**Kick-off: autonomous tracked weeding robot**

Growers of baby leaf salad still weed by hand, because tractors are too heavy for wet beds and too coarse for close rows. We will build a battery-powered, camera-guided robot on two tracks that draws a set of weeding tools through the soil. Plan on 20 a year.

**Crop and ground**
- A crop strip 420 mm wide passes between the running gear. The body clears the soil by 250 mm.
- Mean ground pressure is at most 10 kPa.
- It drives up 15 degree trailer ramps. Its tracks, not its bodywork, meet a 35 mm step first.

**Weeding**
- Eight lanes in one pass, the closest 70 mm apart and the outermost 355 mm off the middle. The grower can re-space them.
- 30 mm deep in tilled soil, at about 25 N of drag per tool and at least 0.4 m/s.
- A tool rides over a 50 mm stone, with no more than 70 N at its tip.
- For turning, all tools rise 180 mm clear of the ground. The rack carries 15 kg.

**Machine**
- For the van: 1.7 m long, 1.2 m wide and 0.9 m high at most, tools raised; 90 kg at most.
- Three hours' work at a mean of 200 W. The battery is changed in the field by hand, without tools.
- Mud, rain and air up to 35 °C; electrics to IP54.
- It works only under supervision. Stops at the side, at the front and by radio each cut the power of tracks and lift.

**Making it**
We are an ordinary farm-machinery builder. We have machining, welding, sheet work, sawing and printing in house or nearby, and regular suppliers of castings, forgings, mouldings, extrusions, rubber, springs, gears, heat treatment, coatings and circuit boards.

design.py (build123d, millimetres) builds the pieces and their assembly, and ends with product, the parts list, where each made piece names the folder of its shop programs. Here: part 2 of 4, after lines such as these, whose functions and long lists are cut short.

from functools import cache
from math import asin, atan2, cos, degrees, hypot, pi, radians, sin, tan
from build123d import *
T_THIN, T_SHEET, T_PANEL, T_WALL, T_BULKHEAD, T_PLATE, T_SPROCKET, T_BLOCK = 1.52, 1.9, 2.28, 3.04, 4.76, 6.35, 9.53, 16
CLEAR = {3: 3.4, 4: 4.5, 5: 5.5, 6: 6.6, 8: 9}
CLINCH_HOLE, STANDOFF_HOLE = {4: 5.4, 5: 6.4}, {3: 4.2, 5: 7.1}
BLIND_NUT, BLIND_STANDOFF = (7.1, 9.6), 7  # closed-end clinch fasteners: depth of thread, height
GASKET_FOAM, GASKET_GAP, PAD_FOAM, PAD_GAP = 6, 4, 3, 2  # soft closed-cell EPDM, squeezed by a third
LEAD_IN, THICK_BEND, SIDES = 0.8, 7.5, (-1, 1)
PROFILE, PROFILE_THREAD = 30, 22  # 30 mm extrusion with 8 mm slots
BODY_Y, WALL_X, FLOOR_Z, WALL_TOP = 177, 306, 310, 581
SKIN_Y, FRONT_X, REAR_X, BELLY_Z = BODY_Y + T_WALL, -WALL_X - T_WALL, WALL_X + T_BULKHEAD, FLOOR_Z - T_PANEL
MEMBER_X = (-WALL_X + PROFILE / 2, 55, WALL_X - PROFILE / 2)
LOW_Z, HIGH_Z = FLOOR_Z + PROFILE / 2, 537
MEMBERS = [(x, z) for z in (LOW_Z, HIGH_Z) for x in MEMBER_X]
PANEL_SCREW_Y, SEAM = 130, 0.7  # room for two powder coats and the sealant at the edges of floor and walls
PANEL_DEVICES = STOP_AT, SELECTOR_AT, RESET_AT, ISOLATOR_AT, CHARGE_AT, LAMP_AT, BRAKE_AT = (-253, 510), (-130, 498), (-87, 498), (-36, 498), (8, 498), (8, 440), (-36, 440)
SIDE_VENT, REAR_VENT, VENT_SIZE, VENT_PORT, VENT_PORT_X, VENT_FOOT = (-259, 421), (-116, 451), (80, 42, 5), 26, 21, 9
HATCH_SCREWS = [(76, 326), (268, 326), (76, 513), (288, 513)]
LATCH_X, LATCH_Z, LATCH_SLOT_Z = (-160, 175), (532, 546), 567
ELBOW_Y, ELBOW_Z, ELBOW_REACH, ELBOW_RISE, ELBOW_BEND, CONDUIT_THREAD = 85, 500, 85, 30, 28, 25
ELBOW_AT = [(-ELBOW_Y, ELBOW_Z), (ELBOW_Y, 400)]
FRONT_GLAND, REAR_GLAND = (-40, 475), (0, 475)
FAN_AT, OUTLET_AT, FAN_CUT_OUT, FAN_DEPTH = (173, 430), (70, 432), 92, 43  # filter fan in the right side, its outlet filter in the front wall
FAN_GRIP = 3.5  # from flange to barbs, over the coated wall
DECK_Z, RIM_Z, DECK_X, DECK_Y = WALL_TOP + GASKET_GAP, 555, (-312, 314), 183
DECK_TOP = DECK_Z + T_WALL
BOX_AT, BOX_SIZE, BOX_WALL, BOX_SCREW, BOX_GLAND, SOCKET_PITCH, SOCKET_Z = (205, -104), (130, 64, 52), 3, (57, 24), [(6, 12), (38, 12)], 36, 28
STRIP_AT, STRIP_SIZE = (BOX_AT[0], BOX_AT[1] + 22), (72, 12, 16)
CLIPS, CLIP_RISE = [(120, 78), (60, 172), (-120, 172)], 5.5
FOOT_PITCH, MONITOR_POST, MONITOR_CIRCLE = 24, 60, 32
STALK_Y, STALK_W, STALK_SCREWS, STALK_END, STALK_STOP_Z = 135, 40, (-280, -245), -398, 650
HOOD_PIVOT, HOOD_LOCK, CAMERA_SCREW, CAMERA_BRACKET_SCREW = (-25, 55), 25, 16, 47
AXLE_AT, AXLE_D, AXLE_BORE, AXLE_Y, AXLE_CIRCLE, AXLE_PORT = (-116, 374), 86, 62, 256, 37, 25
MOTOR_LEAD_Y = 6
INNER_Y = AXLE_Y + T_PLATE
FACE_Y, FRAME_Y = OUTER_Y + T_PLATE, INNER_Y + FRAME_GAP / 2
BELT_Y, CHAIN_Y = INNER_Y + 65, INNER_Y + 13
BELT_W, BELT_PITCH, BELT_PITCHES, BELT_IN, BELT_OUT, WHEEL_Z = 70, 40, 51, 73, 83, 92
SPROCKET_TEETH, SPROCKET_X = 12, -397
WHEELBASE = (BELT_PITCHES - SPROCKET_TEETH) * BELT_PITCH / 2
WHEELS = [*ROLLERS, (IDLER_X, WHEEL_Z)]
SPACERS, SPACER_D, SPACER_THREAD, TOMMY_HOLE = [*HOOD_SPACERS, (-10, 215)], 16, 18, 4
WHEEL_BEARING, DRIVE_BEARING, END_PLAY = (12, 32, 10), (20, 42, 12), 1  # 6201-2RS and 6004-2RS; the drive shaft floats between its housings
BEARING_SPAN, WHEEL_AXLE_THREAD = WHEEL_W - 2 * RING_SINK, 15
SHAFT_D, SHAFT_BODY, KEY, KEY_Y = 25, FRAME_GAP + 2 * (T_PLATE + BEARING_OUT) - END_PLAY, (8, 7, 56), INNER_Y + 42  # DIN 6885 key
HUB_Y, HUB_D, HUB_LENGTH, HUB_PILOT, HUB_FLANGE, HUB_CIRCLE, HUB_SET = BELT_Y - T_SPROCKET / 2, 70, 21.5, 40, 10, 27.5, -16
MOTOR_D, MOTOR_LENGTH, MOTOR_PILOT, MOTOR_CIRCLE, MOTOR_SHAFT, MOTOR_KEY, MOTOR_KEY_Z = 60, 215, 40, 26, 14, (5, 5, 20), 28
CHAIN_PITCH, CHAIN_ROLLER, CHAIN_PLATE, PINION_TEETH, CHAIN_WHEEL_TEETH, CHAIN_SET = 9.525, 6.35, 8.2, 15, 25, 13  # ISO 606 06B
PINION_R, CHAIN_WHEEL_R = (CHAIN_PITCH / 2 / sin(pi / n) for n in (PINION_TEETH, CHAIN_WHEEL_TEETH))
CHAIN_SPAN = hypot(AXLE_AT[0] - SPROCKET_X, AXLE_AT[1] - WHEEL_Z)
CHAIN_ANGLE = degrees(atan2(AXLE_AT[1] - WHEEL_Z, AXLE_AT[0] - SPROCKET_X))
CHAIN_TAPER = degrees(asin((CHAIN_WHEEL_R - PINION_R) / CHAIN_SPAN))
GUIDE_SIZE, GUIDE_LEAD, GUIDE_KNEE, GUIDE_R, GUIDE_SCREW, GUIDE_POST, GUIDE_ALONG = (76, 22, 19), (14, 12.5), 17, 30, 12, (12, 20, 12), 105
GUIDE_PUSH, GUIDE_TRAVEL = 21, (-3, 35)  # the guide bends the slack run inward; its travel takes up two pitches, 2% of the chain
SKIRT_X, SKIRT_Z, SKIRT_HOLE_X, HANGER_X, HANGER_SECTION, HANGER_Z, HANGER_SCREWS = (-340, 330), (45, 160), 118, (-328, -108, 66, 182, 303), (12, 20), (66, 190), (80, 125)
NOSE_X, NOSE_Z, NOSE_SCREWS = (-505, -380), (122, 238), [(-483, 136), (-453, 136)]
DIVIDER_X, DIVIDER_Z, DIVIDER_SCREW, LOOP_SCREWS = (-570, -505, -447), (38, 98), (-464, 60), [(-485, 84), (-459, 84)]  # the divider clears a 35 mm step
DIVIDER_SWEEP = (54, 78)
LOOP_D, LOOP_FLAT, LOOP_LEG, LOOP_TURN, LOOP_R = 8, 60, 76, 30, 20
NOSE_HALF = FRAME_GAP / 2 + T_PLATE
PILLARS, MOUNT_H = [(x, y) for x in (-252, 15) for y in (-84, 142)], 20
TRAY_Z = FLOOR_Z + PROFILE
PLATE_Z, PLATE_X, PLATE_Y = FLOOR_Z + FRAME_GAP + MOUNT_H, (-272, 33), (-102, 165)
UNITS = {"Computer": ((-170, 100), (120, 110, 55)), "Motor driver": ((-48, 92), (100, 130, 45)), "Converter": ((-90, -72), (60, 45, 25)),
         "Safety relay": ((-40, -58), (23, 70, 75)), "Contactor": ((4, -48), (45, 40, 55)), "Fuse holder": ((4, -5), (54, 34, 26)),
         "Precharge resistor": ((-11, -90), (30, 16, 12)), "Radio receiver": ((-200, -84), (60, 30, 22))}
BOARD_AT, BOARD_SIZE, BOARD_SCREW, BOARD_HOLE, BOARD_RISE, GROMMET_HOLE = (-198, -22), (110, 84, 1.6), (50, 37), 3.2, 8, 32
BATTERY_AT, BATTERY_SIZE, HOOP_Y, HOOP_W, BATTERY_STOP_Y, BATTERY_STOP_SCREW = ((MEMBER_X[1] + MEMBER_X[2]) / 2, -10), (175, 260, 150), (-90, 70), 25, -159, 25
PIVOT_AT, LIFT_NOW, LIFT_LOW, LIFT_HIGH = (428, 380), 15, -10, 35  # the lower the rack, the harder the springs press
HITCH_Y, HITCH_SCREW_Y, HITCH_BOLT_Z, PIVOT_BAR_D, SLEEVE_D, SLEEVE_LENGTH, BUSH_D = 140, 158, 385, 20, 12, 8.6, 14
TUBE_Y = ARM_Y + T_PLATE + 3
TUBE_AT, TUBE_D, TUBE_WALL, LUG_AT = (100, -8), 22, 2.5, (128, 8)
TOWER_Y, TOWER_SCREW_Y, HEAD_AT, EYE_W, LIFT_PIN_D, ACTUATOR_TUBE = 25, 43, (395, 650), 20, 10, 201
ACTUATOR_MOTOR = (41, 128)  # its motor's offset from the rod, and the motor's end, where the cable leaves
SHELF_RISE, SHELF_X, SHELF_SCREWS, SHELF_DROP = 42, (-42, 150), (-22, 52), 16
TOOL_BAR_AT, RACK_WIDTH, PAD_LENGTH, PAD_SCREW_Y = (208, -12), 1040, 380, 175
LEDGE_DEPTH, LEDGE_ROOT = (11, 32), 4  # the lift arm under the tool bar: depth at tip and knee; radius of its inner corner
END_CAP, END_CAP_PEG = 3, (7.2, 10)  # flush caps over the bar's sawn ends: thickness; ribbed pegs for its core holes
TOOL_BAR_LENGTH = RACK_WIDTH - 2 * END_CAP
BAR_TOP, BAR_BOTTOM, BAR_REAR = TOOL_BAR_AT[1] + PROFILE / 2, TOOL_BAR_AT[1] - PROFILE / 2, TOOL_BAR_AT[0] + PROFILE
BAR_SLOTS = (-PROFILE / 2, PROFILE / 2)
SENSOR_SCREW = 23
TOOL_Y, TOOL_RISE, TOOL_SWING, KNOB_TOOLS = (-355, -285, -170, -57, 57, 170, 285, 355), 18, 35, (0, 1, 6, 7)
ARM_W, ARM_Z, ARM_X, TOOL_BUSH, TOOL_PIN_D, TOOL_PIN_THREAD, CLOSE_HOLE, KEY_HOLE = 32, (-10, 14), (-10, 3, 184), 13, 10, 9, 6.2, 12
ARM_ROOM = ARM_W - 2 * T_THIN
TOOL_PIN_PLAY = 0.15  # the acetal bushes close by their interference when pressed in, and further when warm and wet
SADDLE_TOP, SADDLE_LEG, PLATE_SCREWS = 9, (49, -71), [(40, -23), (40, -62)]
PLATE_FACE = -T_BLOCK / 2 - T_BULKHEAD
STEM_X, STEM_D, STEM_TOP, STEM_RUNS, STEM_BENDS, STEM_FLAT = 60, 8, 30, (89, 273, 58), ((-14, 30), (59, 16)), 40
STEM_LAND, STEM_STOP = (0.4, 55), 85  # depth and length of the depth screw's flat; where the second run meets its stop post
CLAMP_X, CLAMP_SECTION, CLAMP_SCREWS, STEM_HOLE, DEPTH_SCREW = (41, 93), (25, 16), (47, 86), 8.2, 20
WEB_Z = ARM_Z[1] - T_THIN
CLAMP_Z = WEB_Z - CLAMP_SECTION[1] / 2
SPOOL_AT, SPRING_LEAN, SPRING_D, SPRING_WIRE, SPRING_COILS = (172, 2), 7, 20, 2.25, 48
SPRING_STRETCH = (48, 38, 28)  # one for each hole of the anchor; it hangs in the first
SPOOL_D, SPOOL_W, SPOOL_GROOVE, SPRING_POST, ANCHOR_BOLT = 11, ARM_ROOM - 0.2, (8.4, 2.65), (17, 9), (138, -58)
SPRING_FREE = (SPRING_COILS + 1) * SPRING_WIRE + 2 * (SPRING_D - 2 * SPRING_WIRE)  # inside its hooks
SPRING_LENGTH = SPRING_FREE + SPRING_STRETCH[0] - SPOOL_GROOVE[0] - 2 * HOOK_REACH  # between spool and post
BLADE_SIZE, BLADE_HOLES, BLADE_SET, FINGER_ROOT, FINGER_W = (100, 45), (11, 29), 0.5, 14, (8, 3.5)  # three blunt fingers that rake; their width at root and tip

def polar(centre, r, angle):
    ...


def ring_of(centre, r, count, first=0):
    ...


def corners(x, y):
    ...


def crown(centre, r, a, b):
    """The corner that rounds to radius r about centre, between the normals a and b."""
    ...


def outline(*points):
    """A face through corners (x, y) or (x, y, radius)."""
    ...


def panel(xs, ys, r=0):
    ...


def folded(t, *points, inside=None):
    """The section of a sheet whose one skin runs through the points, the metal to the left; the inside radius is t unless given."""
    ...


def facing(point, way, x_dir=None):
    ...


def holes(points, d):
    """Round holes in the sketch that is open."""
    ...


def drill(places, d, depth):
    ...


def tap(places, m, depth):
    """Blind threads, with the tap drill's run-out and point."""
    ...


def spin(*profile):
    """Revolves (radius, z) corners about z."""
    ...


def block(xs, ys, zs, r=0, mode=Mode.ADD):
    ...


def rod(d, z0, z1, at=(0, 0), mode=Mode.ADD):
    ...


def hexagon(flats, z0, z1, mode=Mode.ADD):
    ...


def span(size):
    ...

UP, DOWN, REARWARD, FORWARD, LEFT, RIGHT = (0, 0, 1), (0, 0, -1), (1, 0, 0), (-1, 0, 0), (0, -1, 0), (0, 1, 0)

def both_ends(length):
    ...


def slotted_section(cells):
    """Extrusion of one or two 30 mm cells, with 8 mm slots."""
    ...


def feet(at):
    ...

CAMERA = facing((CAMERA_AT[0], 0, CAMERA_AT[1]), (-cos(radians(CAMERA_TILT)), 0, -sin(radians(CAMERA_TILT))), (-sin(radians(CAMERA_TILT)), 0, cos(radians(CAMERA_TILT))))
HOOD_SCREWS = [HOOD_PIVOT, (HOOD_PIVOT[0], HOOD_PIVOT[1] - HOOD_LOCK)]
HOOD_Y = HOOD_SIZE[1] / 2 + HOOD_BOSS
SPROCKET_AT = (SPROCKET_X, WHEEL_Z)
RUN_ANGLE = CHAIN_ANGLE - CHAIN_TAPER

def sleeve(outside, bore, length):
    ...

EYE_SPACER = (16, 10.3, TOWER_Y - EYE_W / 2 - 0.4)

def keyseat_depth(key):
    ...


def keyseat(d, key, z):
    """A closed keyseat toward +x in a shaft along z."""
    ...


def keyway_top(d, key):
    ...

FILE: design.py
def make_nose_bracket():
    (x0, x1), (z0, z1), y = NOSE_X, NOSE_Z, NOSE_HALF
    with BuildPart() as part:
        with BuildSketch(Plane.YZ.offset(x0)):
            add(folded(T_PANEL, (-y, z0), (-y, z1 - T_PANEL), (y, z1 - T_PANEL), (y, z0)))
        extrude(amount=x1 - x0)
        with BuildSketch(Plane.XZ):
            add(outline((x0, z0, 8), (-440, z0, 6), (-440, 160, 10), (x1, 220, 10), (x1, z1), (x0, z1)))
            holes(NOSE_SCREWS, CLEAR[5])
            holes([(-474, 200), (-424, 206)], 26)
            holes([(-474, 164)], 18)
        extrude(amount=y + T_PANEL, both=True, mode=Mode.INTERSECT)
        drill([facing((-420, 0, z1), UP)], 32, T_PANEL)
    return part.part


def make_crop_divider():
    (tip, shoulder, tail), low, (knee, toe) = DIVIDER_X, DIVIDER_Z[0], DIVIDER_SWEEP
    slant = hypot(tip - shoulder, NOSE_HALF)
    with BuildPart() as part:
        with BuildSketch(Plane.XY.offset(DIVIDER_Z[0])):
            add(folded(T_SHEET, (tail, -NOSE_HALF), (shoulder, -NOSE_HALF), (tip, 0), (shoulder, NOSE_HALF), (tail, NOSE_HALF)))
        extrude(amount=DIVIDER_Z[1] - DIVIDER_Z[0])
        with BuildSketch(Plane.XZ):
            add(outline((tail - 4, low), (shoulder + 4, knee), (tip - 5, knee), (tip - 5, low)))
        extrude(amount=2 * NOSE_HALF, both=True, mode=Mode.SUBTRACT)
        for s in SIDES:
            cheek = Plane((shoulder, s * NOSE_HALF, 0), (tip - shoulder, -s * NOSE_HALF, 0), Vector(tip - shoulder, -s * NOSE_HALF, 0).cross(Vector(UP)))
            extrude(cheek * outline((4, knee), (slant - 4, toe), (slant + 4, toe), (slant + 4, knee)), 2 * T_SHEET, both=True, mode=Mode.SUBTRACT)
        drill([facing((x, 80, z), RIGHT) for x, z in (*LOOP_SCREWS, DIVIDER_SCREW)], CLEAR[5], 160)
    return part.part


def bent_rod(start, heading, runs, bends):
    """Edges in the xy plane: straight runs with bends (angle, radius) between them, + to the left."""
    edges, here = [], start
    for run, (angle, r) in zip(runs, (*bends, (0, 0))):
        end = polar(here, run, heading)
        edges.append(Edge.make_line(here, end))
        if angle:
            side = 90 if angle > 0 else -90
            centre = polar(end, r, heading + side)
            here = polar(centre, r, heading - side + angle)
            edges.append(Edge.make_three_point_arc(end, polar(centre, r, heading - side + angle / 2), here))
            heading += angle
    return edges


def flattened_end(d, flat, place):
    """A rod's end hammered to 0.4 d, thin along the place's x; z runs out to the end."""
    neck = [place * Face(Wire.make_circle(d / 2)), place * Pos(0, 0, 1.2 * d) * panel(span(0.4 * d), span(1.96 * d))]
    loft(neck)
    extrude(neck[1], flat, dir=Plane(place).z_dir)


LOOP_Y = NOSE_HALF + T_SHEET + 0.2 * LOOP_D
LOOP_SLANT = (LOOP_Y - LOOP_R * (1 - cos(radians(LOOP_TURN))) - LOOP_R * cos(radians(LOOP_TURN))) / sin(radians(LOOP_TURN))
LOOP_BENDS = ((LOOP_TURN, LOOP_R), (180 - 2 * LOOP_TURN, LOOP_R), (LOOP_TURN, LOOP_R))


def make_divider_loop():
    neck = LOOP_FLAT + 1.2 * LOOP_D
    path = Wire(bent_rod((-neck, LOOP_Y), 180, (LOOP_LEG - neck, LOOP_SLANT, LOOP_SLANT, LOOP_LEG - neck), LOOP_BENDS))
    with BuildPart() as part:
        with BuildSketch(Plane((-neck, LOOP_Y, 0), RIGHT, FORWARD)):
            Circle(LOOP_D / 2)
        sweep(path=path)
        for s in SIDES:
            flattened_end(LOOP_D, LOOP_FLAT, facing((-neck, s * LOOP_Y, 0), REARWARD))
        drill([facing((x - DIVIDER_X[2], 80, 0), RIGHT) for x, _ in LOOP_SCREWS], CLEAR[5], 160)
    return part.part


# ---------------------------------------------------------------- electrics
PORT_SIZE = (9, 7, 5)
PORTS = {  # each unit's keyed sockets: side, place along it, height
    "Fuse holder": {"pack": (REARWARD, -10, 12), "charger": (REARWARD, 0, 12), "minus": (REARWARD, 10, 12), "out": (FORWARD, 10, 12), "switched": (FORWARD, 0, 12), "control": (FORWARD, -10, 12), "return": (RIGHT, 16, 12), "fan": (REARWARD, 10, 21)},
    "Contactor": {"in": (LEFT, 0, 42), "coil": (LEFT, -8, 22), "out": (RIGHT, -10, 42), "mirror": (LEFT, 8, 31), "precharge": (REARWARD, 0, 22)},
    "Precharge resistor": {"leads": (LEFT, 0, 6)},
    "Radio receiver": {"stop": (REARWARD, -6, 12), "antenna": (FORWARD, -7, 15), "data": (FORWARD, 7, 15)},
    "Motor driver": {"plus": (LEFT, 36, 30), "minus": (REARWARD, -36, 15), "left": (LEFT, -20, 36), "right": (LEFT, -6, 36), "bus": (LEFT, -40, 38), "torque off": (LEFT, -34, 18), "brakes": (LEFT, -44, 18)},
    "Converter": {"in": (RIGHT, 8, 15), "relay": (LEFT, 22, 8), "board": (FORWARD, -8, 15), "out": (RIGHT, -20, 15)},
    "Safety relay": {"supply": (LEFT, 0, 12), "coil": (LEFT, 0, 30), "reset": (LEFT, 0, 48), "side stop": (LEFT, 0, 58), "top stop": (LEFT, 0, 68), "lift": (FORWARD, 0, 50),
                     "feedback": (LEFT, 0, 39), "torque off": (FORWARD, 22, 36), "radio stop": (FORWARD, -20, 38)},
    "Computer": {"supply": (LEFT, 36, 30), "board": (LEFT, -48, 36), "driver": (LEFT, 50, 44), "GNSS": (LEFT, -25, 46), "deck": (LEFT, 8, 44), "camera": (FORWARD, -35, 25), "modem": (FORWARD, 0, 35), "radio": (FORWARD, 25, 35)}}


def port(name, use):
    (way, along, height), size = PORTS[name][use], UNITS[name][1]
    return facing((way[0] * size[0] / 2 or along, way[1] * size[1] / 2 or along, height), way)


def unit_screws(name):
    length, width, _ = UNITS[name][1]
    return corners(length / 2 - 10, width / 2 - 10) if min(length, width) > 60 else [(s * (length / 2 - 8), 0) if length > width else (0, s * (width / 2 - 8)) for s in SIDES]


UNIT_SCREWS = [(at[0] + x, at[1] + y) for name, (at, _) in UNITS.items() for x, y in unit_screws(name)]
BOARD_SCREWS = [(BOARD_AT[0] + x, BOARD_AT[1] + y) for x, y in corners(*BOARD_SCREW)]
BATTERY_Z, BATTERY_END = TRAY_Z + T_PANEL, BATTERY_SIZE[1] / 2


def make_electronics_plate():
    with BuildPart() as part:
        with BuildSketch():
            add(panel(PLATE_X, PLATE_Y, 8))
            holes(PILLARS, CLEAR[8])
            holes(UNIT_SCREWS, CLEAR[4])
            holes(BOARD_SCREWS, STANDOFF_HOLE[3])
            holes([(AXLE_AT[0], 0)], GROMMET_HOLE)
        extrude(amount=T_WALL)
    return part.part


def make_control_board():
    with BuildPart() as part:
        with BuildSketch():
            Rectangle(*BOARD_SIZE[:2])
            holes(corners(*BOARD_SCREW), BOARD_HOLE)
        extrude(amount=BOARD_SIZE[2])
    return part.part


HOOP_FOOT, HOOP_RISE = MEMBER_X[2] - BATTERY_AT[0], BATTERY_SIZE[2] + 1  # the pack slides freely under the hoops; its stop presses it into the pad


def make_battery_tray():
    end = BATTERY_END + PAD_GAP + T_PANEL
    with BuildPart() as part:
        with BuildSketch(Plane.YZ):
            add(folded(T_PANEL, (-162, 0), (end, 0), (end, 32)))
        extrude(amount=HOOP_FOOT + 12, both=True)
        for s in SIDES:
            block((s * 40 - 26, s * 40 + 26), span(210), (0, T_PANEL), 12, Mode.SUBTRACT)
        drill([facing((s * HOOP_FOOT, y - BATTERY_AT[1], T_PANEL), UP) for s in SIDES for y in HOOP_Y], CLEAR[6], T_PANEL)
        drill([facing((s * BATTERY_STOP_SCREW, BATTERY_STOP_Y - BATTERY_AT[1], T_PANEL), UP) for s in SIDES], CLINCH_HOLE[5], T_PANEL)
    return part.part


def make_battery_hoop():
    x, z, foot = BATTERY_SIZE[0] / 2 + 1.5, HOOP_RISE, HOOP_FOOT + 12
    with BuildPart() as part:
        with BuildSketch(Plane.XZ):
            add(folded(T_PANEL, (-foot, 0), (-x, 0), (-x, z), (x, z), (x, 0), (foot, 0)))
        extrude(amount=HOOP_W / 2, both=True)
        drill([facing((s * HOOP_FOOT, 0, T_PANEL), UP) for s in SIDES], CLEAR[6], T_PANEL)
    return part.part


def make_battery_pad():
    with BuildPart() as part:
        with BuildSketch():
            RectangleRounded(BATTERY_SIZE[0] - 15, HOOP_W, 2)
        extrude(amount=PAD_FOAM)
    return part.part


def make_battery_stop():
    with BuildPart() as part:
        with BuildSketch(Plane.YZ):
            add(folded(T_PANEL, (-162, 0), (-BATTERY_END, 0), (-BATTERY_END, 28)))
        extrude(amount=40, both=True)
        with BuildSketch():
            with Locations(*[(s * BATTERY_STOP_SCREW, BATTERY_STOP_Y - BATTERY_AT[1]) for s in SIDES]):
                SlotCenterToCenter(5, CLEAR[5], rotation=90)
        extrude(amount=T_PANEL, mode=Mode.SUBTRACT)
    return part.part


# ---------------------------------------------------------------- lift
RACK = Pos(PIVOT_AT[0], 0, PIVOT_AT[1]) * Rot(0, -LIFT_NOW, 0)
SHELF = Pos(HEAD_AT[0], 0, HEAD_AT[1]) * Rot(0, -LIFT_NOW, 0) * Pos(0, 0, SHELF_RISE)
HEAD, EYE = Vector(HEAD_AT[0], 0, HEAD_AT[1]), (RACK * Pos(LUG_AT[0], 0, LUG_AT[1])).position
ACTUATOR = facing(HEAD, EYE - HEAD, Vector(RIGHT).cross(EYE - HEAD))


def on_shelf(x, z):
    p = (SHELF * Pos(x, 0, z)).position
    return (p.X, p.Z)


def wall_bracket(y, foot, side_view, cut_outs, screws):
    """A cheek that stands off the rear wall at y, with its foot folded outward."""
    with BuildPart() as part:
        with BuildSketch(Plane.XY.offset(BELLY_Z)):
            add(folded(T_WALL, (REAR_X, foot), (REAR_X, y), (REAR_X + 220, y)))
        extrude(amount=420)
        with BuildSketch(Plane.XZ):
            add(side_view)
            for shape in cut_outs:
                add(shape, mode=Mode.SUBTRACT)
        extrude(amount=foot, both=True, mode=Mode.INTERSECT)
        drill([facing((REAR_X, *p), FORWARD) for p in screws], CLEAR[6], T_WALL)
    return part.part


def disc(at, d):
    return Pos(*at) * Face(Wire.make_circle(d / 2))


def make_right_hitch_bracket():
    side = outline((REAR_X, BELLY_Z + 2), (340, BELLY_Z + 2, 20), (505, 320, 12), (505, 348, 12), crown(PIVOT_AT, 22, 50, 90), (REAR_X, PIVOT_AT[1] + 22))
    return wall_bracket(HITCH_Y, BODY_Y - 1, side, [disc(PIVOT_AT, 8.4), disc((478, 338), 16)], [(HITCH_SCREW_Y, LOW_Z), (HITCH_SCREW_Y, HITCH_BOLT_Z)])


def make_left_hitch_bracket():
    return mirror(make_right_hitch_bracket(), Plane.XZ)


def make_right_tower_cheek():
    side = outline((REAR_X, 312), (384, 312, 10), (366, 505, 40), (444, 562, 20), (*on_shelf(68, -5), 6), (*on_shelf(-38, -5), 6), (334, 550, 10), (REAR_X, 550))
    cuts = [disc(HEAD_AT, LIFT_PIN_D + 0.2), panel((332, 348), (360, 520), 8), *[disc(on_shelf(x, -SHELF_DROP), CLINCH_HOLE[5]) for x in SHELF_SCREWS]]
    return wall_bracket(TOWER_Y, TOWER_SCREW_Y + 13, side, cuts, [(TOWER_SCREW_Y, LOW_Z), (TOWER_SCREW_Y, HIGH_Z)])


def make_left_tower_cheek():
    return mirror(make_right_tower_cheek(), Plane.XZ)


def make_tower_shelf():
    y = TOWER_Y + T_WALL
    with BuildPart() as part:
        with BuildSketch(Plane.YZ.offset(SHELF_X[0])):
            add(folded(T_SHEET, (-y, -25), (-y, -T_SHEET), (y, -T_SHEET), (y, -25)))
        extrude(amount=SHELF_X[1] - SHELF_X[0])
        drill([facing((x, 40, -SHELF_DROP), RIGHT) for x in SHELF_SCREWS], CLEAR[5], 80)
        with BuildSketch():
            with Locations((10, 0), (95, 0)):
                SlotOverall(70, 18)
        extrude(amount=-T_SHEET, mode=Mode.SUBTRACT)
    return part.part


def make_pivot_bar():
    r, length = PIVOT_BAR_D / 2, 2 * HITCH_Y
    with BuildPart() as part:
        with BuildSketch():
            Circle(r)
        extrude(amount=length)
        tap(both_ends(length), 8, SPACER_THREAD + 2)
    return part.part


def top_hat(d, bore, length, flange, thick):
    """A bush whose flange stands on z = 0 and whose barrel points to -z."""
    with BuildPart() as part:
        spin((bore / 2, -length), (d / 2 - 0.3, -length), (d / 2, 0.3 - length), (d / 2, 0), (flange / 2, 0), (flange / 2, thick), (bore / 2, thick))
    return part.part


PIVOT_SLEEVE = (SLEEVE_D - 0.07, 8.4, SLEEVE_LENGTH, 20, 3)
TOOL_ARM_BUSH = (TOOL_BUSH + 0.06, TOOL_PIN_D, T_BLOCK / 2 - 0.5, 17, (ARM_ROOM - T_BLOCK) / 2 - 0.15)


def make_pivot_sleeve():
    return top_hat(*PIVOT_SLEEVE)


def make_lift_arm():
    front, ledge, (tip, knee) = TOOL_BAR_AT[0] - PROFILE - 0.5, BAR_BOTTOM - T_BULKHEAD, LEDGE_DEPTH
    with BuildPart() as part:
        with BuildSketch():
            add(outline((front, 4, 4), (front - LEDGE_ROOT - 1, ledge, LEDGE_ROOT), (BAR_REAR - 4, ledge), (BAR_REAR - 4, ledge - tip, 4), (front - 12, ledge - knee, 30), (-18, -14, 15), (-18, 17, 15)))
            holes([(0, 0)], BUSH_D)
            holes([TUBE_AT], TUBE_D + 0.3)
        extrude(amount=T_PLATE / 2, both=True)
    return part.part


def make_lift_tube():
    with BuildPart() as part:
        with BuildSketch():
            Circle(TUBE_D / 2)
            Circle(TUBE_D / 2 - TUBE_WALL, mode=Mode.SUBTRACT)
        extrude(amount=TUBE_Y, both=True)
    return part.part


def make_lift_lug():
    reach = hypot(LUG_AT[0] - TUBE_AT[0], LUG_AT[1] - TUBE_AT[1])
    with BuildPart() as part:
        with BuildSketch():
            with Locations((reach / 2 - 2, 0)):
                SlotOverall(reach + 34, 36)
            holes([(0, 0)], TUBE_D + 0.3)
            holes([(reach, 0)], LIFT_PIN_D + 0.3)
        extrude(amount=T_WALL / 2, both=True)
    return part.part


def make_lift_pad():
    with BuildPart() as part:
        with BuildSketch():
            RectangleRounded(2 * PROFILE, PAD_LENGTH, 5)
            RectangleRounded(36, 250, 8, mode=Mode.SUBTRACT)
            holes(corners(PROFILE / 2, PAD_SCREW_Y), CLEAR[6])
        extrude(amount=T_BULKHEAD)
    return part.part


def headed_pin(d, grip, groove, width):
    """A pin with its head on z = 0 and a groove for a DIN 6799 clip."""
    r, head, end = d / 2, round(d) / 2 + 2, -grip - width - 2.5
    with BuildPart() as part:
        spin((0, end), (r - 0.6, end), (r, end + 0.6), (r, -grip - width), (groove / 2, -grip - width), (groove / 2, -grip), (r, -grip), (r, 0), (head, 0), (head, 2.5), (0, 2.5))
    return part.part


LIFT_PIN = (LIFT_PIN_D - 0.06, 2 * (TOWER_Y + T_WALL) + 0.6, 8, 1.1)


def make_lift_pin():
    return headed_pin(*LIFT_PIN)


def make_eye_spacer():
    return sleeve(*EYE_SPACER)


# ---------------------------------------------------------------- rack and tools
def make_tool_bar():
    section = slotted_section(2)
    with BuildPart() as part:
        extrude(section, TOOL_BAR_LENGTH / 2, both=True)
    return part.part


def make_tool_saddle():  # carries the whole tool; its leg lies on the bar's rear face and sets it square
    (rear, foot), seat, relief = SADDLE_LEG, -TOOL_RISE, PROFILE + 1.4
    with BuildPart() as part:
        with BuildSketch():
            add(outline((-24, seat), (relief, seat, 3.3), (relief, seat - 8, 4), (PROFILE, seat - 11), (PROFILE, foot, 3), (rear, foot, 6), (rear, -12, 6), (24, SADDLE_TOP, 4), (-24, SADDLE_TOP, 2)))
            holes([(0, 0)], TOOL_BUSH)
            holes(PLATE_SCREWS, 6)
        extrude(amount=T_BLOCK / 2, both=True)
        drill([facing((x, SADDLE_TOP, 0), RIGHT) for x in BAR_SLOTS], CLEAR[6], SADDLE_TOP + TOOL_RISE)
    return part.part


def make_tool_arm():
    (low, top), (nose, web, end), y = ARM_Z, ARM_X, ARM_W / 2
    with BuildPart() as part:
        with BuildSketch(Plane.YZ.offset(nose)):
            add(folded(T_THIN, (y, low), (y, top), (-y, top), (-y, low)))
        extrude(amount=end - nose)
        with BuildSketch(Plane.XZ):
            add(outline((nose, 9, 8), (nose, low, 8), (end, low, 4), (end, top), (web, top), (web, 9, 1)))
            holes([(0, 0)], CLOSE_HOLE)
            holes([SPOOL_AT], CLINCH_HOLE[5])
        extrude(amount=y, both=True, mode=Mode.INTERSECT)
        drill([facing((STEM_X, -y, CLAMP_Z - 2), LEFT)], 7, T_THIN)
        drill([facing((STEM_X, 0, top), UP)], STEM_D + 0.8, T_THIN)
        drill([facing((x, 0, top), UP) for x in CLAMP_SCREWS], CLEAR[5], T_THIN)
        drill([facing((BAR_SLOTS[1], 0, top), UP)], KEY_HOLE, T_THIN)  # way to the rear saddle screw
    return part.part


def make_tool_arm_bush():
    return top_hat(*TOOL_ARM_BUSH)


def make_tool_pin():  # clamped between the arm's flanges; it turns in the saddle's bushes
    r = (TOOL_PIN_D - TOOL_PIN_PLAY) / 2
    with BuildPart() as part:
        spin((0, 0), (r - 0.4, 0), (r, 0.4), (r, ARM_ROOM - 0.4), (r - 0.4, ARM_ROOM), (0, ARM_ROOM))
        tap(both_ends(ARM_ROOM), 6, TOOL_PIN_THREAD)
    return part.part


def stop_post():
    """Where the stem lands at full swing, far from the pivot."""
    run = bent_rod((STEM_X, STEM_TOP), -90, STEM_RUNS, STEM_BENDS)[2]
    beside = run @ 0 + run % 0 * STEM_STOP + Vector(UP).cross(run % 0) * (STEM_D + SPOOL_D) / 2
    return tuple(beside.rotate(Axis.Z, TOOL_SWING))[:2]


STOP_POST = stop_post()
ANCHOR_HOLES = [polar(SPOOL_AT, SPRING_FREE + stretch - SPOOL_GROOVE[0], SPRING_LEAN - 90) for stretch in SPRING_STRETCH]


def make_spring_plate():  # its prong is the arm's lower stop, and stands clear of the spring at full swing
    front, top, low = PROFILE + 0.5, -13, -116
    with BuildPart() as part:
        with BuildSketch():
            add(outline((front, top, 3), (front, -80, 4), (47, -80, 4), (51, low, 8), (134, low, 8), (152, -42, 14), (140, WEB_Z, 3), (122, WEB_Z, 3), (106, -84, 6), (87, -84, 6), (74, top, 5)))
            holes(PLATE_SCREWS, CLOSE_HOLE)
            holes([STOP_POST, ANCHOR_BOLT], CLEAR[5])
        extrude(amount=T_BULKHEAD)
    return part.part


def make_spring_anchor():
    with BuildPart() as part:
        with BuildSketch():
            add(outline((131, -47, 7), (112, -101, 10), (181, -162, 12), (184, -189, 7), (205, -187, 7), (200, -149, 10), (138, -93, 12), (150, -53, 7)))
            holes([STOP_POST, ANCHOR_BOLT, *ANCHOR_HOLES], CLEAR[5])
        extrude(amount=T_BULKHEAD)
    return part.part


def grooved(bore, length, at):
    """The section of a spool with a groove for the spring's hook."""
    r, floor, half = SPOOL_D / 2, SPOOL_GROOVE[0] / 2, SPOOL_GROOVE[1] / 2
    return (bore / 2, 0), (r, 0), (r, at - half), (floor, at - half), (floor, at + half), (r, at + half), (r, length), (bore / 2, length)


def make_spring_spool():
    with BuildPart() as part:
        spin(*grooved(CLEAR[5], SPOOL_W, SPOOL_W / 2))
    return part.part


def make_spring_post():  # one holds the spring's lower hook, a second is the stem's stop
    length, depth = SPRING_POST
    with BuildPart() as part:
        spin(*grooved(0, length, -PLATE_FACE))
        tap(both_ends(length)[:1], 5, depth)
    return part.part


def make_tool_spring():  # its hooks, which lie in the grooves of spool and post, are drawn as part of the coil
    with BuildPart() as part:
        with BuildSketch():
            Circle(SPRING_D / 2)
            Circle(SPRING_D / 2 - SPRING_WIRE, mode=Mode.SUBTRACT)
        extrude(amount=SPRING_LENGTH)
    return part.part


def make_stem_clamp():
    width, height = CLAMP_SECTION
    with BuildPart() as part:
        block(CLAMP_X, span(width), span(height))
        drill([facing((STEM_X, 0, height / 2), UP)], STEM_HOLE, height)
        drill([facing((x, 0, height / 2), UP) for x in CLAMP_SCREWS], 5, height)
        drill([facing((STEM_X, -width / 2, -2), LEFT)], 6, width / 2)
    return part.part


def stem_path():
    runs = (*STEM_RUNS[:2], STEM_RUNS[2] - STEM_FLAT - 1.2 * STEM_D)
    return Plane.XZ * Wire(bent_rod((STEM_X, STEM_TOP), -90, runs, STEM_BENDS))


STEM_NECK = facing(stem_path() @ 1, stem_path() % 1, Vector(LEFT).cross(stem_path() % 1))
BLADE = STEM_NECK * Pos(0.2 * STEM_D, 0, 1.2 * STEM_D + BLADE_SET) * facing((0, 0, 0), REARWARD, UP)


def make_tine_stem():
    with BuildPart() as part:
        with BuildSketch(Plane((STEM_X, 0, STEM_TOP))):
            Circle(STEM_D / 2)
        sweep(path=stem_path())
        flattened_end(STEM_D, STEM_FLAT, STEM_NECK)
        block((STEM_X - STEM_D, STEM_X + STEM_D), (-STEM_D, STEM_LAND[0] - STEM_D / 2), (STEM_TOP - STEM_LAND[1], STEM_TOP), mode=Mode.SUBTRACT)
        drill([BLADE * Pos(x, 0, 0) for x in BLADE_HOLES], CLEAR[4], 0.4 * STEM_D)
    return part.part


def make_blade():
    (length, width), (root, tip), r = BLADE_SIZE, FINGER_W, 1.6
    edge = width / 2
    half = [(length, tip / 2, r), (54, 3, 20), (BLADE_HOLES[1] + 7, 6.5, 20), (FINGER_ROOT, 6.5, 3), (FINGER_ROOT, edge - root, 3), (length, edge - tip, r), (length, edge, r), (0, edge, 5)]
    with BuildPart() as part:
        with BuildSketch():
            add(outline(*half, *[(x, -y, radius) for x, y, radius in half[::-1]]))
            holes([(x, 0) for x in BLADE_HOLES], CLEAR[4])
        extrude(amount=T_PANEL)
    return part.part


# ---------------------------------------------------------------- bought parts
@cache
def button_screw(m, length):
    head, height, key = {3: (5.7, 1.65, 2), 4: (7.6, 2.2, 2.5), 5: (9.5, 2.75, 3), 6: (10.5, 3.3, 4), 8: (14, 4.4, 5)}[m]
    with BuildPart() as part:
        spin((0, -length), (m / 2 - 0.4, -length), (m / 2, 0.4 - length), (m / 2, 0), (head / 2, 0), (head / 2, 0.15 * height), (0.4 * head, 0.65 * height), (0.62 * key, height), (0, height))
        hexagon(key, 0.35 * height, height, Mode.SUBTRACT)
    return part.part


@cache
def cap_screw(m, length):
    head, key = {4: (7, 3), 5: (8.5, 4), 6: (10, 5), 8: (13, 6)}[m]
    with BuildPart() as part:
        spin((0, -length), (m / 2 - 0.4, -length), (m / 2, 0.4 - length), (m / 2, 0), (head / 2, 0), (head / 2, 0.9 * m), (head / 2 - 0.1 * m, m), (0, m))
        hexagon(key, 0.45 * m, m, Mode.SUBTRACT)
    return part.part


@cache
def set_screw(m, length):
    with BuildPart() as part:
        spin((0, -length), (m / 2 - 0.6, -length), (m / 2, 0.6 - length), (m / 2, 0), (0, 0))
        hexagon(m / 2, -0.5 * m, 0, Mode.SUBTRACT)
    return part.part


@cache
def hex_bolt(m, length, flats, height):
    with BuildPart() as part:
        rod(m, -length, 0)
        hexagon(flats, 0, height)
    return part.part


@cache
def nut(m, flats, height, collar=0):
    with BuildPart() as part:
        hexagon(flats, 0, height)
        if collar:
            rod(0.92 * flats, height, height + collar)
        rod(m, 0, height + collar, mode=Mode.SUBTRACT)
    return part.part


@cache
def tube(outside, bore, z0, z1):
    with BuildPart() as part:
        rod(outside, z0, z1)
        rod(bore, z0, z1, mode=Mode.SUBTRACT)
    return part.part


def bearing_ring(outside, bore, width):
    return lathed((bore / 2, 0, 0.6), (outside / 2, 0, 0.6), (outside / 2, width, 0.6), (bore / 2, width, 0.6))


@cache
def lathed(*profile):
    with BuildPart() as part:
        spin(*profile)
    return part.part


def clinch_nut(m):
    return lathed((m / 2, -0.9), (CLINCH_HOLE[m] / 2, -0.9), (CLINCH_HOLE[m] / 2, 0), ({4: 3.95, 5: 4.35}[m], 0), ({4: 3.95, 5: 4.35}[m], 2), (m / 2, 2))


def blind_nut(m):  # the sheet flows into its knurled undercut; the shank is drawn plain
    r, (depth, height) = {4: 3.95, 5: 4.35}[m], BLIND_NUT
    return lathed((m / 2, -0.9), (CLINCH_HOLE[m] / 2, -0.9), (CLINCH_HOLE[m] / 2, 0), (r, 0), (r, height), (0, height), (0, depth), (m / 2, depth))


def grommet(hole, bore):
    r = hole / 2
    return lathed((bore / 2, -1.5), (r + 1.5, -1.5), (r + 1.5, 0), (r, 0), (r, T_WALL), (r + 0.8, T_WALL), (r, T_WALL + 1.5), (bore / 2, T_WALL + 1.5))


@cache
def cable_clip():
    with BuildPart() as part:
        block(span(20), span(14), (0, 1.5), 2)
        block(span(8), span(11), (1.5, 2 * CLIP_RISE))
        drill([facing((4, 0, CLIP_RISE), REARWARD)], 7.4, 8)
    return part.part


@cache
def cable_seal():
    with BuildPart() as part:
        rod(AXLE_PORT + 2, -9, 0)
        drill([facing((0, s * MOTOR_LEAD_Y, 0), UP) for s in SIDES], 7.2, 9)
    return part.part


@cache
def e_clip(groove, outside, thick):
    with BuildPart() as part:
        rod(outside, 0, thick)
        rod(groove, 0, thick, mode=Mode.SUBTRACT)
        block((0, outside), span(0.85 * groove), (0, thick), mode=Mode.SUBTRACT)
    return part.part


@cache
def slot_nut():
    with BuildPart() as part:
        block(span(18), span(14), (-6.5, -2.5))
        block(span(18), span(7.8), (-2.5, -0.5))
        rod(6, -6.5, 0, mode=Mode.SUBTRACT)
    return part.part


@cache
def parallel_key(width, height, length):
    with BuildPart() as part:
        extrude(Plane((0, 0, 0), (0, 0, 1), (1, 0, 0)) * panel(span(length), span(width), width / 2), height, dir=REARWARD)
    return part.part


def belt_stations(first):
    """Places along the belt's pitch line, one a pitch; x points out of the loop."""
    r = SPROCKET_TEETH * BELT_PITCH / 2 / pi
    for k in range(BELT_PITCHES):
        s = (k + first) * BELT_PITCH
        flip = s > BELT_PITCHES * BELT_PITCH / 2
        s = BELT_PITCHES * BELT_PITCH - s if flip else s
        x = min(max(s - r * pi / 2, 0), WHEELBASE)
        angle = 180 - degrees((s - x) / r)
        yield Pos(x, 0) * Rot(0, 0, -angle if flip else angle)


@cache
def rubber_track():
    with BuildPart() as part:
        with BuildSketch():
            with Locations((WHEELBASE / 2, 0)):
                SlotCenterToCenter(WHEELBASE, 2 * BELT_OUT)
                SlotCenterToCenter(WHEELBASE, 2 * BELT_IN, mode=Mode.SUBTRACT)
            with Locations(*belt_stations(0.5)):
                add(outline((BELT_OUT - 1, -8.5), (WHEEL_Z, -5), (WHEEL_Z, 5), (BELT_OUT - 1, 8.5)))
        extrude(amount=BELT_W / 2, both=True)
        with BuildSketch(Plane.XY.offset(6), Plane.XY.offset(-14)):
            with Locations(*belt_stations(0.5)):
                add(outline((BELT_IN + 1, -7.5), (BELT_IN + 1, 7.5), (BELT_IN - 13, 4), (BELT_IN - 13, -4)))
        extrude(amount=8)
        with BuildSketch():
            with Locations(*belt_stations(0)):
                add(panel((BELT_IN - 2, BELT_OUT + 1), span(21)))
        extrude(amount=5.5, both=True, mode=Mode.SUBTRACT)
    return part.part

@cache
def chain_wheel(teeth, bore, hub, key):
    r, end = CHAIN_PITCH / 2 / sin(pi / teeth), hub[1] - 2.6
    with BuildPart() as part:
        with BuildSketch():
            Circle(r + 2.4)
            with PolarLocations(r, teeth):
                Circle(CHAIN_ROLLER / 2 + 0.02, mode=Mode.SUBTRACT)
                add(outline((0, -3.1), (4, -4.9), (4, 4.9), (0, 3.1)), mode=Mode.SUBTRACT)
        extrude(amount=2.6, both=True)
        rod(hub[0], 2.6, end)
        rod(bore, -3, end, mode=Mode.SUBTRACT)
        block((0, keyway_top(bore, key)), span(key[0]), (-3, end), mode=Mode.SUBTRACT)
        drill([facing((hub[0] / 2, 0, CHAIN_SET), REARWARD)], 5, hub[0] / 2)
    return part.part


@cache
def roller_chain():  # its link plates are drawn as two bands
    small, lower = polar((0, 0), CHAIN_SPAN, CHAIN_ANGLE), CHAIN_ANGLE - 90 + CHAIN_TAPER
    middle = polar(polar((0, 0), CHAIN_WHEEL_R - GUIDE_PUSH, RUN_ANGLE + 90), GUIDE_ALONG, RUN_ANGLE)
    knees = [polar(middle, s * GUIDE_KNEE, RUN_ANGLE) for s in SIDES]

    def normal(centre, r, knee, side):
        x, y = knee[0] - centre[0], knee[1] - centre[1]
        return (degrees(atan2(y, x)) + side * (90 - degrees(asin(r / hypot(x, y))))) % 360

    leaves, meets = normal((0, 0), CHAIN_WHEEL_R, knees[0], 1), normal(small, PINION_R, knees[1], -1)

    def seated(centre, r, teeth, first, last):
        return [Vector(polar(centre, r, 360 * k / teeth)) for k in range(-teeth, teeth + 1) if first <= 360 * k / teeth <= last]

    def band(grow):
        bend = GUIDE_R + CHAIN_PLATE / 2 - grow
        return outline(crown((0, 0), CHAIN_WHEEL_R + grow, leaves, CHAIN_ANGLE + 180), crown((0, 0), CHAIN_WHEEL_R + grow, CHAIN_ANGLE + 180, lower + 360),
                       crown(small, PINION_R + grow, lower, CHAIN_ANGLE), crown(small, PINION_R + grow, CHAIN_ANGLE, meets),
                       (*crown(knees[1], grow, meets, RUN_ANGLE + 90)[:2], bend), (*crown(knees[0], grow, RUN_ANGLE + 90, leaves)[:2], bend))

    low, high = seated((0, 0), CHAIN_WHEEL_R, CHAIN_WHEEL_TEETH, leaves - 5, lower + 365), seated(small, PINION_R, PINION_TEETH, lower - 8, meets + 8)
    rollers = low + high
    for run in (Wire.make_polygon([low[-1], high[0]], close=False), Wire.make_polygon([high[-1], *knees[::-1], low[0]], close=False)):
        count = round(run.length / CHAIN_PITCH)
        rollers += [run @ (k / count) for k in range(1, count)]
    with BuildPart() as part:
        with BuildSketch(Plane.XY.offset(2.9), Plane.XY.offset(-5.3)):
            add(band(CHAIN_PLATE / 2))
            add(band(-CHAIN_PLATE / 2), mode=Mode.SUBTRACT)
        extrude(amount=2.4)
        with Locations(*rollers):
            Cylinder(CHAIN_ROLLER / 2, 5.8)
    return part.part


@cache
def gearmotor():
    with BuildPart() as part:
        r = MOTOR_D / 2
        spin((0, -MOTOR_LENGTH), (r - 4, -MOTOR_LENGTH), (r - 2, 2 - MOTOR_LENGTH), (r - 2, -168), (r - 1, -168), (r - 1, -72), (r, -72), (r, 0), (MOTOR_PILOT / 2, 0), (MOTOR_PILOT / 2, 3),
             (MOTOR_SHAFT / 2 + 0.03, 3), (MOTOR_SHAFT / 2 + 0.03, -25), (0, -25))
        drill([facing((*p, 0), UP) for p in ring_of((0, 0), MOTOR_CIRCLE, 4, 45)], 5, 12)
    return part.part


@cache
def gearmotor_shaft():
    with BuildPart() as part:
        rod(MOTOR_SHAFT, -24.9, 41)
        keyseat(MOTOR_SHAFT, MOTOR_KEY, MOTOR_KEY_Z)
    return part.part


@cache
def actuator_housing():
    with BuildPart() as part:
        block((-20, 62), span(40), (14, 52), 16)
        extrude(Plane.XZ * outline((-11, 15), (-11, -11, 11), (11, -11, 11), (11, 15)), EYE_W / 2, both=True)
        rod(32, 52, ACTUATOR_TUBE)
        rod(38, 52, ACTUATOR_MOTOR[1], (ACTUATOR_MOTOR[0], 0))
        rod(20.1, 60, ACTUATOR_TUBE, mode=Mode.SUBTRACT)
        drill([facing((0, EYE_W / 2, 0), RIGHT)], LIFT_PIN_D, EYE_W)
    return part.part


@cache
def actuator_rod():
    with BuildPart() as part:
        rod(20, -163, 12)
        drill([facing((0, EYE_W / 2, 0), RIGHT)], LIFT_PIN_D, EYE_W)
    return part.part


@cache
def cased_unit(name):
    length, width, height = UNITS[name][1]
    with BuildPart() as part:
        block(span(length), span(width), (0, height), 3)
        if min(length, width) > 60:
            with BuildSketch(Plane.XY.offset(height)):
                with Locations((0, 14)):
                    with GridLocations(9, 0, int(length / 9) - 1, 1):
                        Rectangle(5, width - 28)
            extrude(amount=-10, mode=Mode.SUBTRACT)
        with Locations(*[port(name, use) for use in PORTS[name]]):
            Box(*PORT_SIZE, align=(Align.CENTER, Align.CENTER, Align.MIN))
        drill([facing((*p, 0), DOWN) for p in unit_screws(name)], 4, 10)
    return part.part


@cache
def battery():
    length, width, height = BATTERY_SIZE
    with BuildPart() as part:
        Box(length, width, height, align=(Align.CENTER, Align.CENTER, Align.MIN))
        fillet(part.edges(), 5)
        block((-70, -34), (-width / 2 - 14, -width / 2), (104, 122), 2)
        extrude(Pos(0, 0, height / 2 - 8) * folded(8, (55, -width / 2), (55, -width / 2 - 30), (-55, -width / 2 - 30), (-55, -width / 2)), 16, dir=UP)  # handle
    return part.part


OPERATOR_DEPTH = 34
OPERATOR_BACK = ((0, -OPERATOR_DEPTH), (10, -OPERATOR_DEPTH, 1), (10, -16), (11, -16), (11, 0))


def operator(d, height, r=2):
    """A 22 mm panel device: its head on z = 0, its threaded barrel and its terminals behind the panel."""
    return lathed(*OPERATOR_BACK, (d / 2, 0), (d / 2, height, r), (0, height))


@cache
def knob_switch(width, height):
    with BuildPart() as part:
        spin(*OPERATOR_BACK, (0, 0))
        block(span(width), span(height), (0, 8), 11 if width == height else 4)
        with BuildSketch(Plane.XY.offset(8)):
            SlotOverall(width - 4, 8, rotation=55)
        extrude(amount=13)
    return part.part


@cache
def draw_latch():  # drawn shut, as one piece
    rim, claw = DECK_Y - SKIN_Y, LATCH_SLOT_Z - 3 - LATCH_Z[0]
    with BuildPart() as part:
        block(span(18), (-6, 20), (0, 1.5), 2)
        for s in SIDES:
            block((s * 7.5 - 1.5, s * 7.5 + 1.5), (0, 20), (1.5, 10))
            block((s * 7.5 - 1.5, s * 7.5 + 1.5), (18, claw + 3), (7, 10))
        block(span(18), (21, claw + 3), (7, 10))
        block(span(12), (claw, claw + 3), (rim - 0.5, 7))
        drill([facing((0, z - LATCH_Z[0], 1.5), UP) for z in LATCH_Z], CLEAR[4], 1.5)
    return part.part


def tube_plug(d, wall, head):
    r = d / 2 - wall
    return lathed((0, -14), (r - 0.5, -14), (r + 0.3, -11), (r + 0.3, 0), (d / 2, 0), (d / 2, head, head / 3), (0, head))


def profile_cap():
    r, length = END_CAP_PEG[0] / 2, END_CAP_PEG[1]
    with BuildPart() as part:
        block(span(2 * PROFILE), span(PROFILE), (0, END_CAP), 2)
        fillet(part.edges().group_by(Axis.Z)[-1], 1)
        with Locations(*[(x, 0) for x in BAR_SLOTS]):
            add(lathed((0, -length), (r - 0.8, -length), (r, 2 - length), (r, 0), (0, 0)))
    return part.part


def gland():
    return lathed((4.5, -8), (8, -8), (8, 0), (10.5, 0), (10.5, 3.5), (7.6, 3.5), (7.6, 5.5), (10.6, 5.5), (10.6, 20), (7.6, 25), (4.5, 25))


@cache
def conduit_elbow():
    with BuildPart() as part:
        path = Plane.YZ * Wire(bent_rod((0, 0), 90, (ELBOW_REACH - ELBOW_BEND, ELBOW_RISE - ELBOW_BEND), ((-90, ELBOW_BEND),)))
        with BuildSketch():
            Circle(17)
            Circle(10, mode=Mode.SUBTRACT)
        sweep(path=path)
        spin((10, -13), (CONDUIT_THREAD / 2, -13), (CONDUIT_THREAD / 2, 0), (20, 0), (20, 8), (10, 8))
    return part.part


@cache
def puck_antenna():
    with BuildPart() as part:
        spin((0, 0), (36, 0), (36, 14), (55, 20), (55, 34, 5), (34, 46, 20), (0, 46))
        drill([facing((*p, 0), DOWN) for p in feet((0, 0))], 4, 10)
    return part.part


@cache
def bar_antenna():
    with BuildPart() as part:
        block(span(64), span(20), (0, 14), 4)
        revolve(Pos(0, 0, 24) * outline((-60, 0), (60, 0), (60, 15, 5), (-60, 15, 5)), Axis((0, 0, 24), REARWARD))
        drill([facing((*p, 0), DOWN) for p in feet((0, 0))], 4, 10)
    return part.part


@cache
def terminal_strip():
    length, width, height = STRIP_SIZE
    with BuildPart() as part:
        block(span(length), span(width), (0, height), 1)
        drill([facing((x, 0, height), UP) for x in range(-30, 31, 12)], 6, 3)
        drill([facing((*p, 0), DOWN) for p in feet((0, 0))], 4, 10)
    return part.part


@cache
def monitor_camera():
    with BuildPart() as part:
        spin((0, 0), (42, 0), (42, 22, 6), (30, 26), (34, 40, 10), (32, 78, 24), (0, 78))
        with Locations(Pos(30, 0, 44) * Rot(0, 100, 0)):
            Cylinder(25, 64)
        drill([Pos(30, 0, 44) * Rot(0, 100, 0) * Pos(0, 0, 32)], 38, 6)
        drill([facing((*p, 0), DOWN) for p in ring_of((0, 0), MONITOR_CIRCLE, 3)], 4, 10)
    return part.part


@cache
def hex_spacer():
    with BuildPart() as part:
        hexagon(10, 0, MONITOR_POST)
        rod(4, MONITOR_POST, MONITOR_POST + 8)
        rod(4, 0, 10, mode=Mode.SUBTRACT)
    return part.part


@cache
def row_camera():
    with BuildPart() as part:
        block(span(46), span(46), (0, 48), 5)
        rod(36, 48, 88)
        rod(30, 85, 88, mode=Mode.SUBTRACT)
        drill([facing((0, s * CAMERA_SCREW, 0), DOWN) for s in SIDES], 4, 9)
    return part.part


@cache
def rack_box():
    with BuildPart() as part:
        block((-26, 34), span(40), (0, 3), 4)
        block((30, 80), span(46), (0, 34), 6)
        rod(34, 34, 48, (52, 0))
        drill([facing((x, 0, 3), UP) for x in BAR_SLOTS], CLEAR[6], 3)
    return part.part


@cache
def height_sensor():
    with BuildPart() as part:
        block((-3, 0), span(2 * SENSOR_SCREW + 16), span(24))
        block((-26, 0), span(24), (-14, 30), 3)
        rod(14, -14, -13, (-14, 0), Mode.SUBTRACT)
        drill([facing((-3, s * SENSOR_SCREW, 0), FORWARD) for s in SIDES], CLEAR[6], 3)
    return part.part


@cache
def filter_unit(depth):
    """A louvred filter that snaps into its square cut-out; depth is what stands behind the wall's face. Its filter mat, behind the louvres, is drawn solid"""
    neck, barb = FAN_CUT_OUT / 2 - 0.3, FAN_CUT_OUT / 2 + 0.5
    with BuildPart() as part:
        block(span(116), span(116), (0, 14), 6)
        block(span(2 * neck), span(2 * neck), (-depth, 0), 3)
        for s in SIDES:
            extrude(Plane.XZ * outline((s * neck, -FAN_GRIP), (s * barb, -FAN_GRIP), (s * neck, -FAN_GRIP - 4)), 8, both=True)
        rod(2 * neck - 4, -depth, 3, mode=Mode.SUBTRACT)
        with BuildSketch(Plane.XY.offset(11)):
            with GridLocations(0, 10, 1, 9):
                Rectangle(2 * neck, 6)
        extrude(amount=3, mode=Mode.SUBTRACT)
    return part.part


@cache
def star_knob(m, length, d, height, collar=0):
    with BuildPart() as part:
        with BuildSketch(Plane.XY.offset(collar)):
            Circle(d / 2)
            holes(ring_of((0, 0), d / 2 + 1.5, 8), 5)
        extrude(amount=height)
        rod(m, -length, 0)
        if collar:
            rod(m + 4, 0, collar)
    return part.part


# ---------------------------------------------------------------- places
def upright(x, y, z):
    """Local x rearward, local y up."""
    return facing((x, y, z), LEFT)


def outboard(s, p, y):
    return facing((p[0], s * y, p[1]), (0, s, 0))


def inboard(s, p, y):
    return facing((p[0], s * y, p[1]), (0, -s, 0))


def on_plates(points, lift=0):
    """On the outside of all four track plates: left inner, left outer, right inner, right outer."""
    return [way(s, p, y) * Pos(0, 0, lift) for s in SIDES for way, y in ((inboard, AXLE_Y), (outboard, FACE_Y)) for p in points]


def each_side(points, y, way=outboard):
    return [way(s, p, y) for s in SIDES for p in points]


def flat(points, z, way=UP):
    return [facing((*p, z), way) for p in points]


def on_wall(x, way, points):
    return [facing((x, *p), way) for p in points]


def raised(places, z):
    return [p * Pos(0, 0, z) for p in places]


def behind(places, thickness):
    return [p * Pos(0, 0, -thickness) * Rot(180, 0, 0) for p in places]


def mirrored(points):
    return [(s * y, z) for s in SIDES for y, z in points]


def on_tools(*places):
    return [tool * p for tool in TOOLS for p in places]


def in_slot(point, way):
    return facing(point, way, RIGHT)


def radial(places, r, z):
    return [p * facing((r, 0, z), REARWARD) for p in places]


TOOLS = [RACK * Pos(TOOL_BAR_AT[0], y, BAR_TOP + TOOL_RISE) for y in TOOL_Y]
RACK_BOX = RACK * Pos(TOOL_BAR_AT[0], 0, BAR_TOP)
SENSOR = RACK * Pos(TOOL_BAR_AT[0] - PROFILE, TOOL_Y[4], TOOL_BAR_AT[1])  # its spot falls on bare soil between two rows, just ahead of a tine
HATCH_Y, SKIRT_FACE = SKIN_Y + GASKET_GAP, FACE_Y + HANGER_SECTION[1] + T_SHEET
FLOOR_SLOTS = [in_slot((x, s * PANEL_SCREW_Y, FLOOR_Z), DOWN) for x in MEMBER_X for s in SIDES]
FRONT_SLOTS = on_wall(-WALL_X, FORWARD, mirrored([(PANEL_SCREW_Y, LOW_Z), (PANEL_SCREW_Y, HIGH_Z)]))
CAMERA_SLOTS = on_wall(-WALL_X, FORWARD, mirrored([(CAMERA_BRACKET_SCREW, HIGH_Z)]))
REAR_SLOTS = on_wall(WALL_X, REARWARD, mirrored([(PANEL_SCREW_Y, HIGH_Z)]))
BRACKET_SLOTS = on_wall(WALL_X, REARWARD, mirrored([(HITCH_SCREW_Y, LOW_Z), (TOWER_SCREW_Y, LOW_Z), (TOWER_SCREW_Y, HIGH_Z)]))
TRAY_SLOTS = [in_slot((x, y, TRAY_Z), UP) for x in MEMBER_X[1:] for y in HOOP_Y]
PAD_SLOTS = [RACK * in_slot((TOOL_BAR_AT[0] + x, y, BAR_BOTTOM), DOWN) for x, y in corners(PROFILE / 2, PAD_SCREW_Y)]
SADDLE_SLOTS = on_tools(*[in_slot((x, 0, -TOOL_RISE), UP) for x in BAR_SLOTS])
SADDLE_SEATS = raised(SADDLE_SLOTS, TOOL_RISE + SADDLE_TOP)
RACK_BOX_SLOTS = [RACK_BOX * in_slot((x, 0, 0), UP) for x in BAR_SLOTS]
SENSOR_SLOTS = [SENSOR * in_slot((0, s * SENSOR_SCREW, 0), FORWARD) for s in SIDES]
LIFT_PINS = [facing((p.X, -TOWER_Y - T_WALL, p.Z), LEFT) for p in (HEAD, EYE)]
SPRING_WAY = (-sin(radians(SPRING_LEAN)), 0, cos(radians(SPRING_LEAN)))
VENTS = [upright(SIDE_VENT[0], -SKIN_Y, SIDE_VENT[1]), facing((REAR_X, *REAR_VENT), REARWARD)]
LATCHES = [facing((x, s * SKIN_Y, LATCH_Z[0]), (0, s, 0), (-s, 0, 0)) for s in SIDES for x in LATCH_X]
LATCH_HOLES = [p * Pos(0, z - LATCH_Z[0], 0) for p in LATCHES for z in LATCH_Z]
HOOD_SEATS = [CAMERA * facing((x, s * HOOD_Y, z), (0, s, 0)) for s in SIDES for x, z in HOOD_SCREWS]
SHELF_SEATS = [SHELF * facing((x, s * TOWER_Y, -SHELF_DROP), (0, s, 0)) for s in SIDES for x in SHELF_SCREWS]
PINIONS, CHAIN_WHEELS, HUBS = each_side([AXLE_AT], CHAIN_Y), each_side([SPROCKET_AT], CHAIN_Y), each_side([SPROCKET_AT], HUB_Y)
MOTOR_KEY_R, KEY_R = MOTOR_SHAFT / 2 - keyseat_depth(MOTOR_KEY), SHAFT_D / 2 - keyseat_depth(KEY)
STALK_STOP = facing((STALK_END, STALK_Y, STALK_STOP_Z), FORWARD)
SOCKETS = [facing((BOX_AT[0] + k * SOCKET_PITCH, BOX_AT[1] - BOX_SIZE[1] / 2, DECK_TOP + SOCKET_Z), LEFT) for k in (-1, 0, 1)]
BOX_GLANDS = flat([(BOX_AT[0] + x, BOX_AT[1] + y) for x, y in BOX_GLAND], DECK_TOP + BOX_SIZE[2])
WALL_GLANDS = [facing((FRONT_X, *FRONT_GLAND), FORWARD), facing((REAR_X, *REAR_GLAND), REARWARD)]
ELBOWS = on_wall(REAR_X, REARWARD, ELBOW_AT)
CHAIN_CASES = [p * Rot(0, 0, -s * CHAIN_ANGLE) for s, p in zip(SIDES, each_side([SPROCKET_AT], INNER_Y))]
BATTERY_STOP_SCREWS = [(BATTERY_AT[0] + s * BATTERY_STOP_SCREW, BATTERY_STOP_Y) for s in SIDES]
WHEEL_BEARINGS = [outboard(s, p, y) for s in SIDES for p in WHEELS for y in (BELT_Y - BEARING_SPAN / 2, BELT_Y + BEARING_SPAN / 2 - WHEEL_BEARING[2])]

AT = {
    # Body
    "Right side plate": [upright(0, BODY_Y + T_WALL / 2, 0)],
    "Left side plate": [upright(0, -BODY_Y - T_WALL / 2, 0)],
    "Cross member": [upright(x, BODY_Y, z) for x, z in MEMBERS],
    "Frame screw, thread lock": each_side(MEMBERS, SKIN_Y),
    "Frame slot nut": FLOOR_SLOTS + FRONT_SLOTS + CAMERA_SLOTS + REAR_SLOTS + BRACKET_SLOTS + TRAY_SLOTS,
    "Floor": [Pos(0, 0, BELLY_Z)],
    "Floor screw, thread lock": raised(FLOOR_SLOTS[:2] + FLOOR_SLOTS[4:], T_PANEL),
    "Front wall": [facing((FRONT_X, 0, 0), REARWARD)],
    "Front wall screw, thread lock": raised(FRONT_SLOTS, T_WALL),
    "Rear wall": [facing((WALL_X, 0, 0), REARWARD)],
    "Rear wall screw, thread lock": raised(REAR_SLOTS, T_BULKHEAD),
    "Hatch gasket": [upright(0, -SKIN_Y, 0)],
    "Hatch": [upright(0, -HATCH_Y, 0)],
    "Hatch thumb screw": [outboard(-1, p, HATCH_Y + T_WALL) for p in HATCH_SCREWS],
    "Hatch clinch nut": [inboard(-1, p, BODY_Y) for p in HATCH_SCREWS],
    "Vent gasket": VENTS,
    "Vent": raised(VENTS, PAD_GAP),
    "Vent filter": [p * Pos(s * VENT_PORT_X, 0, PAD_GAP) for p in VENTS for s in SIDES],
    "Vent screw, nylon patch": raised(VENTS, PAD_GAP + VENT_SIZE[2]),
    "Vent clinch nut": behind(VENTS[:1], T_WALL) + behind(VENTS[1:], T_BULKHEAD),
    "Filter fan": [facing((FAN_AT[0], SKIN_Y, FAN_AT[1]), RIGHT)],
    "Outlet filter": [facing((FRONT_X, *OUTLET_AT), FORWARD)],
    "Deck latch": LATCHES,
    "Latch screw, thread lock": raised(LATCH_HOLES, 1.5),
    "Latch clinch nut": behind(LATCH_HOLES, T_WALL),
    "Emergency stop button": [outboard(-1, STOP_AT, SKIN_Y), STALK_STOP],
    "Mode selector": [outboard(-1, SELECTOR_AT, SKIN_Y)],
    "Reset button": [outboard(-1, RESET_AT, SKIN_Y)],
    "Isolator switch": [outboard(-1, ISOLATOR_AT, SKIN_Y)],
    "Charge socket": [outboard(-1, CHARGE_AT, SKIN_Y)],
    "Pilot lamp": [outboard(-1, LAMP_AT, SKIN_Y)],
    "Brake release switch": [outboard(-1, BRAKE_AT, SKIN_Y)],
    "Panel nut": [inboard(-1, p, BODY_Y) for p in PANEL_DEVICES] + behind(SOCKETS, BOX_WALL) + behind([STALK_STOP], T_BULKHEAD),
    "Cable gland": WALL_GLANDS + BOX_GLANDS,
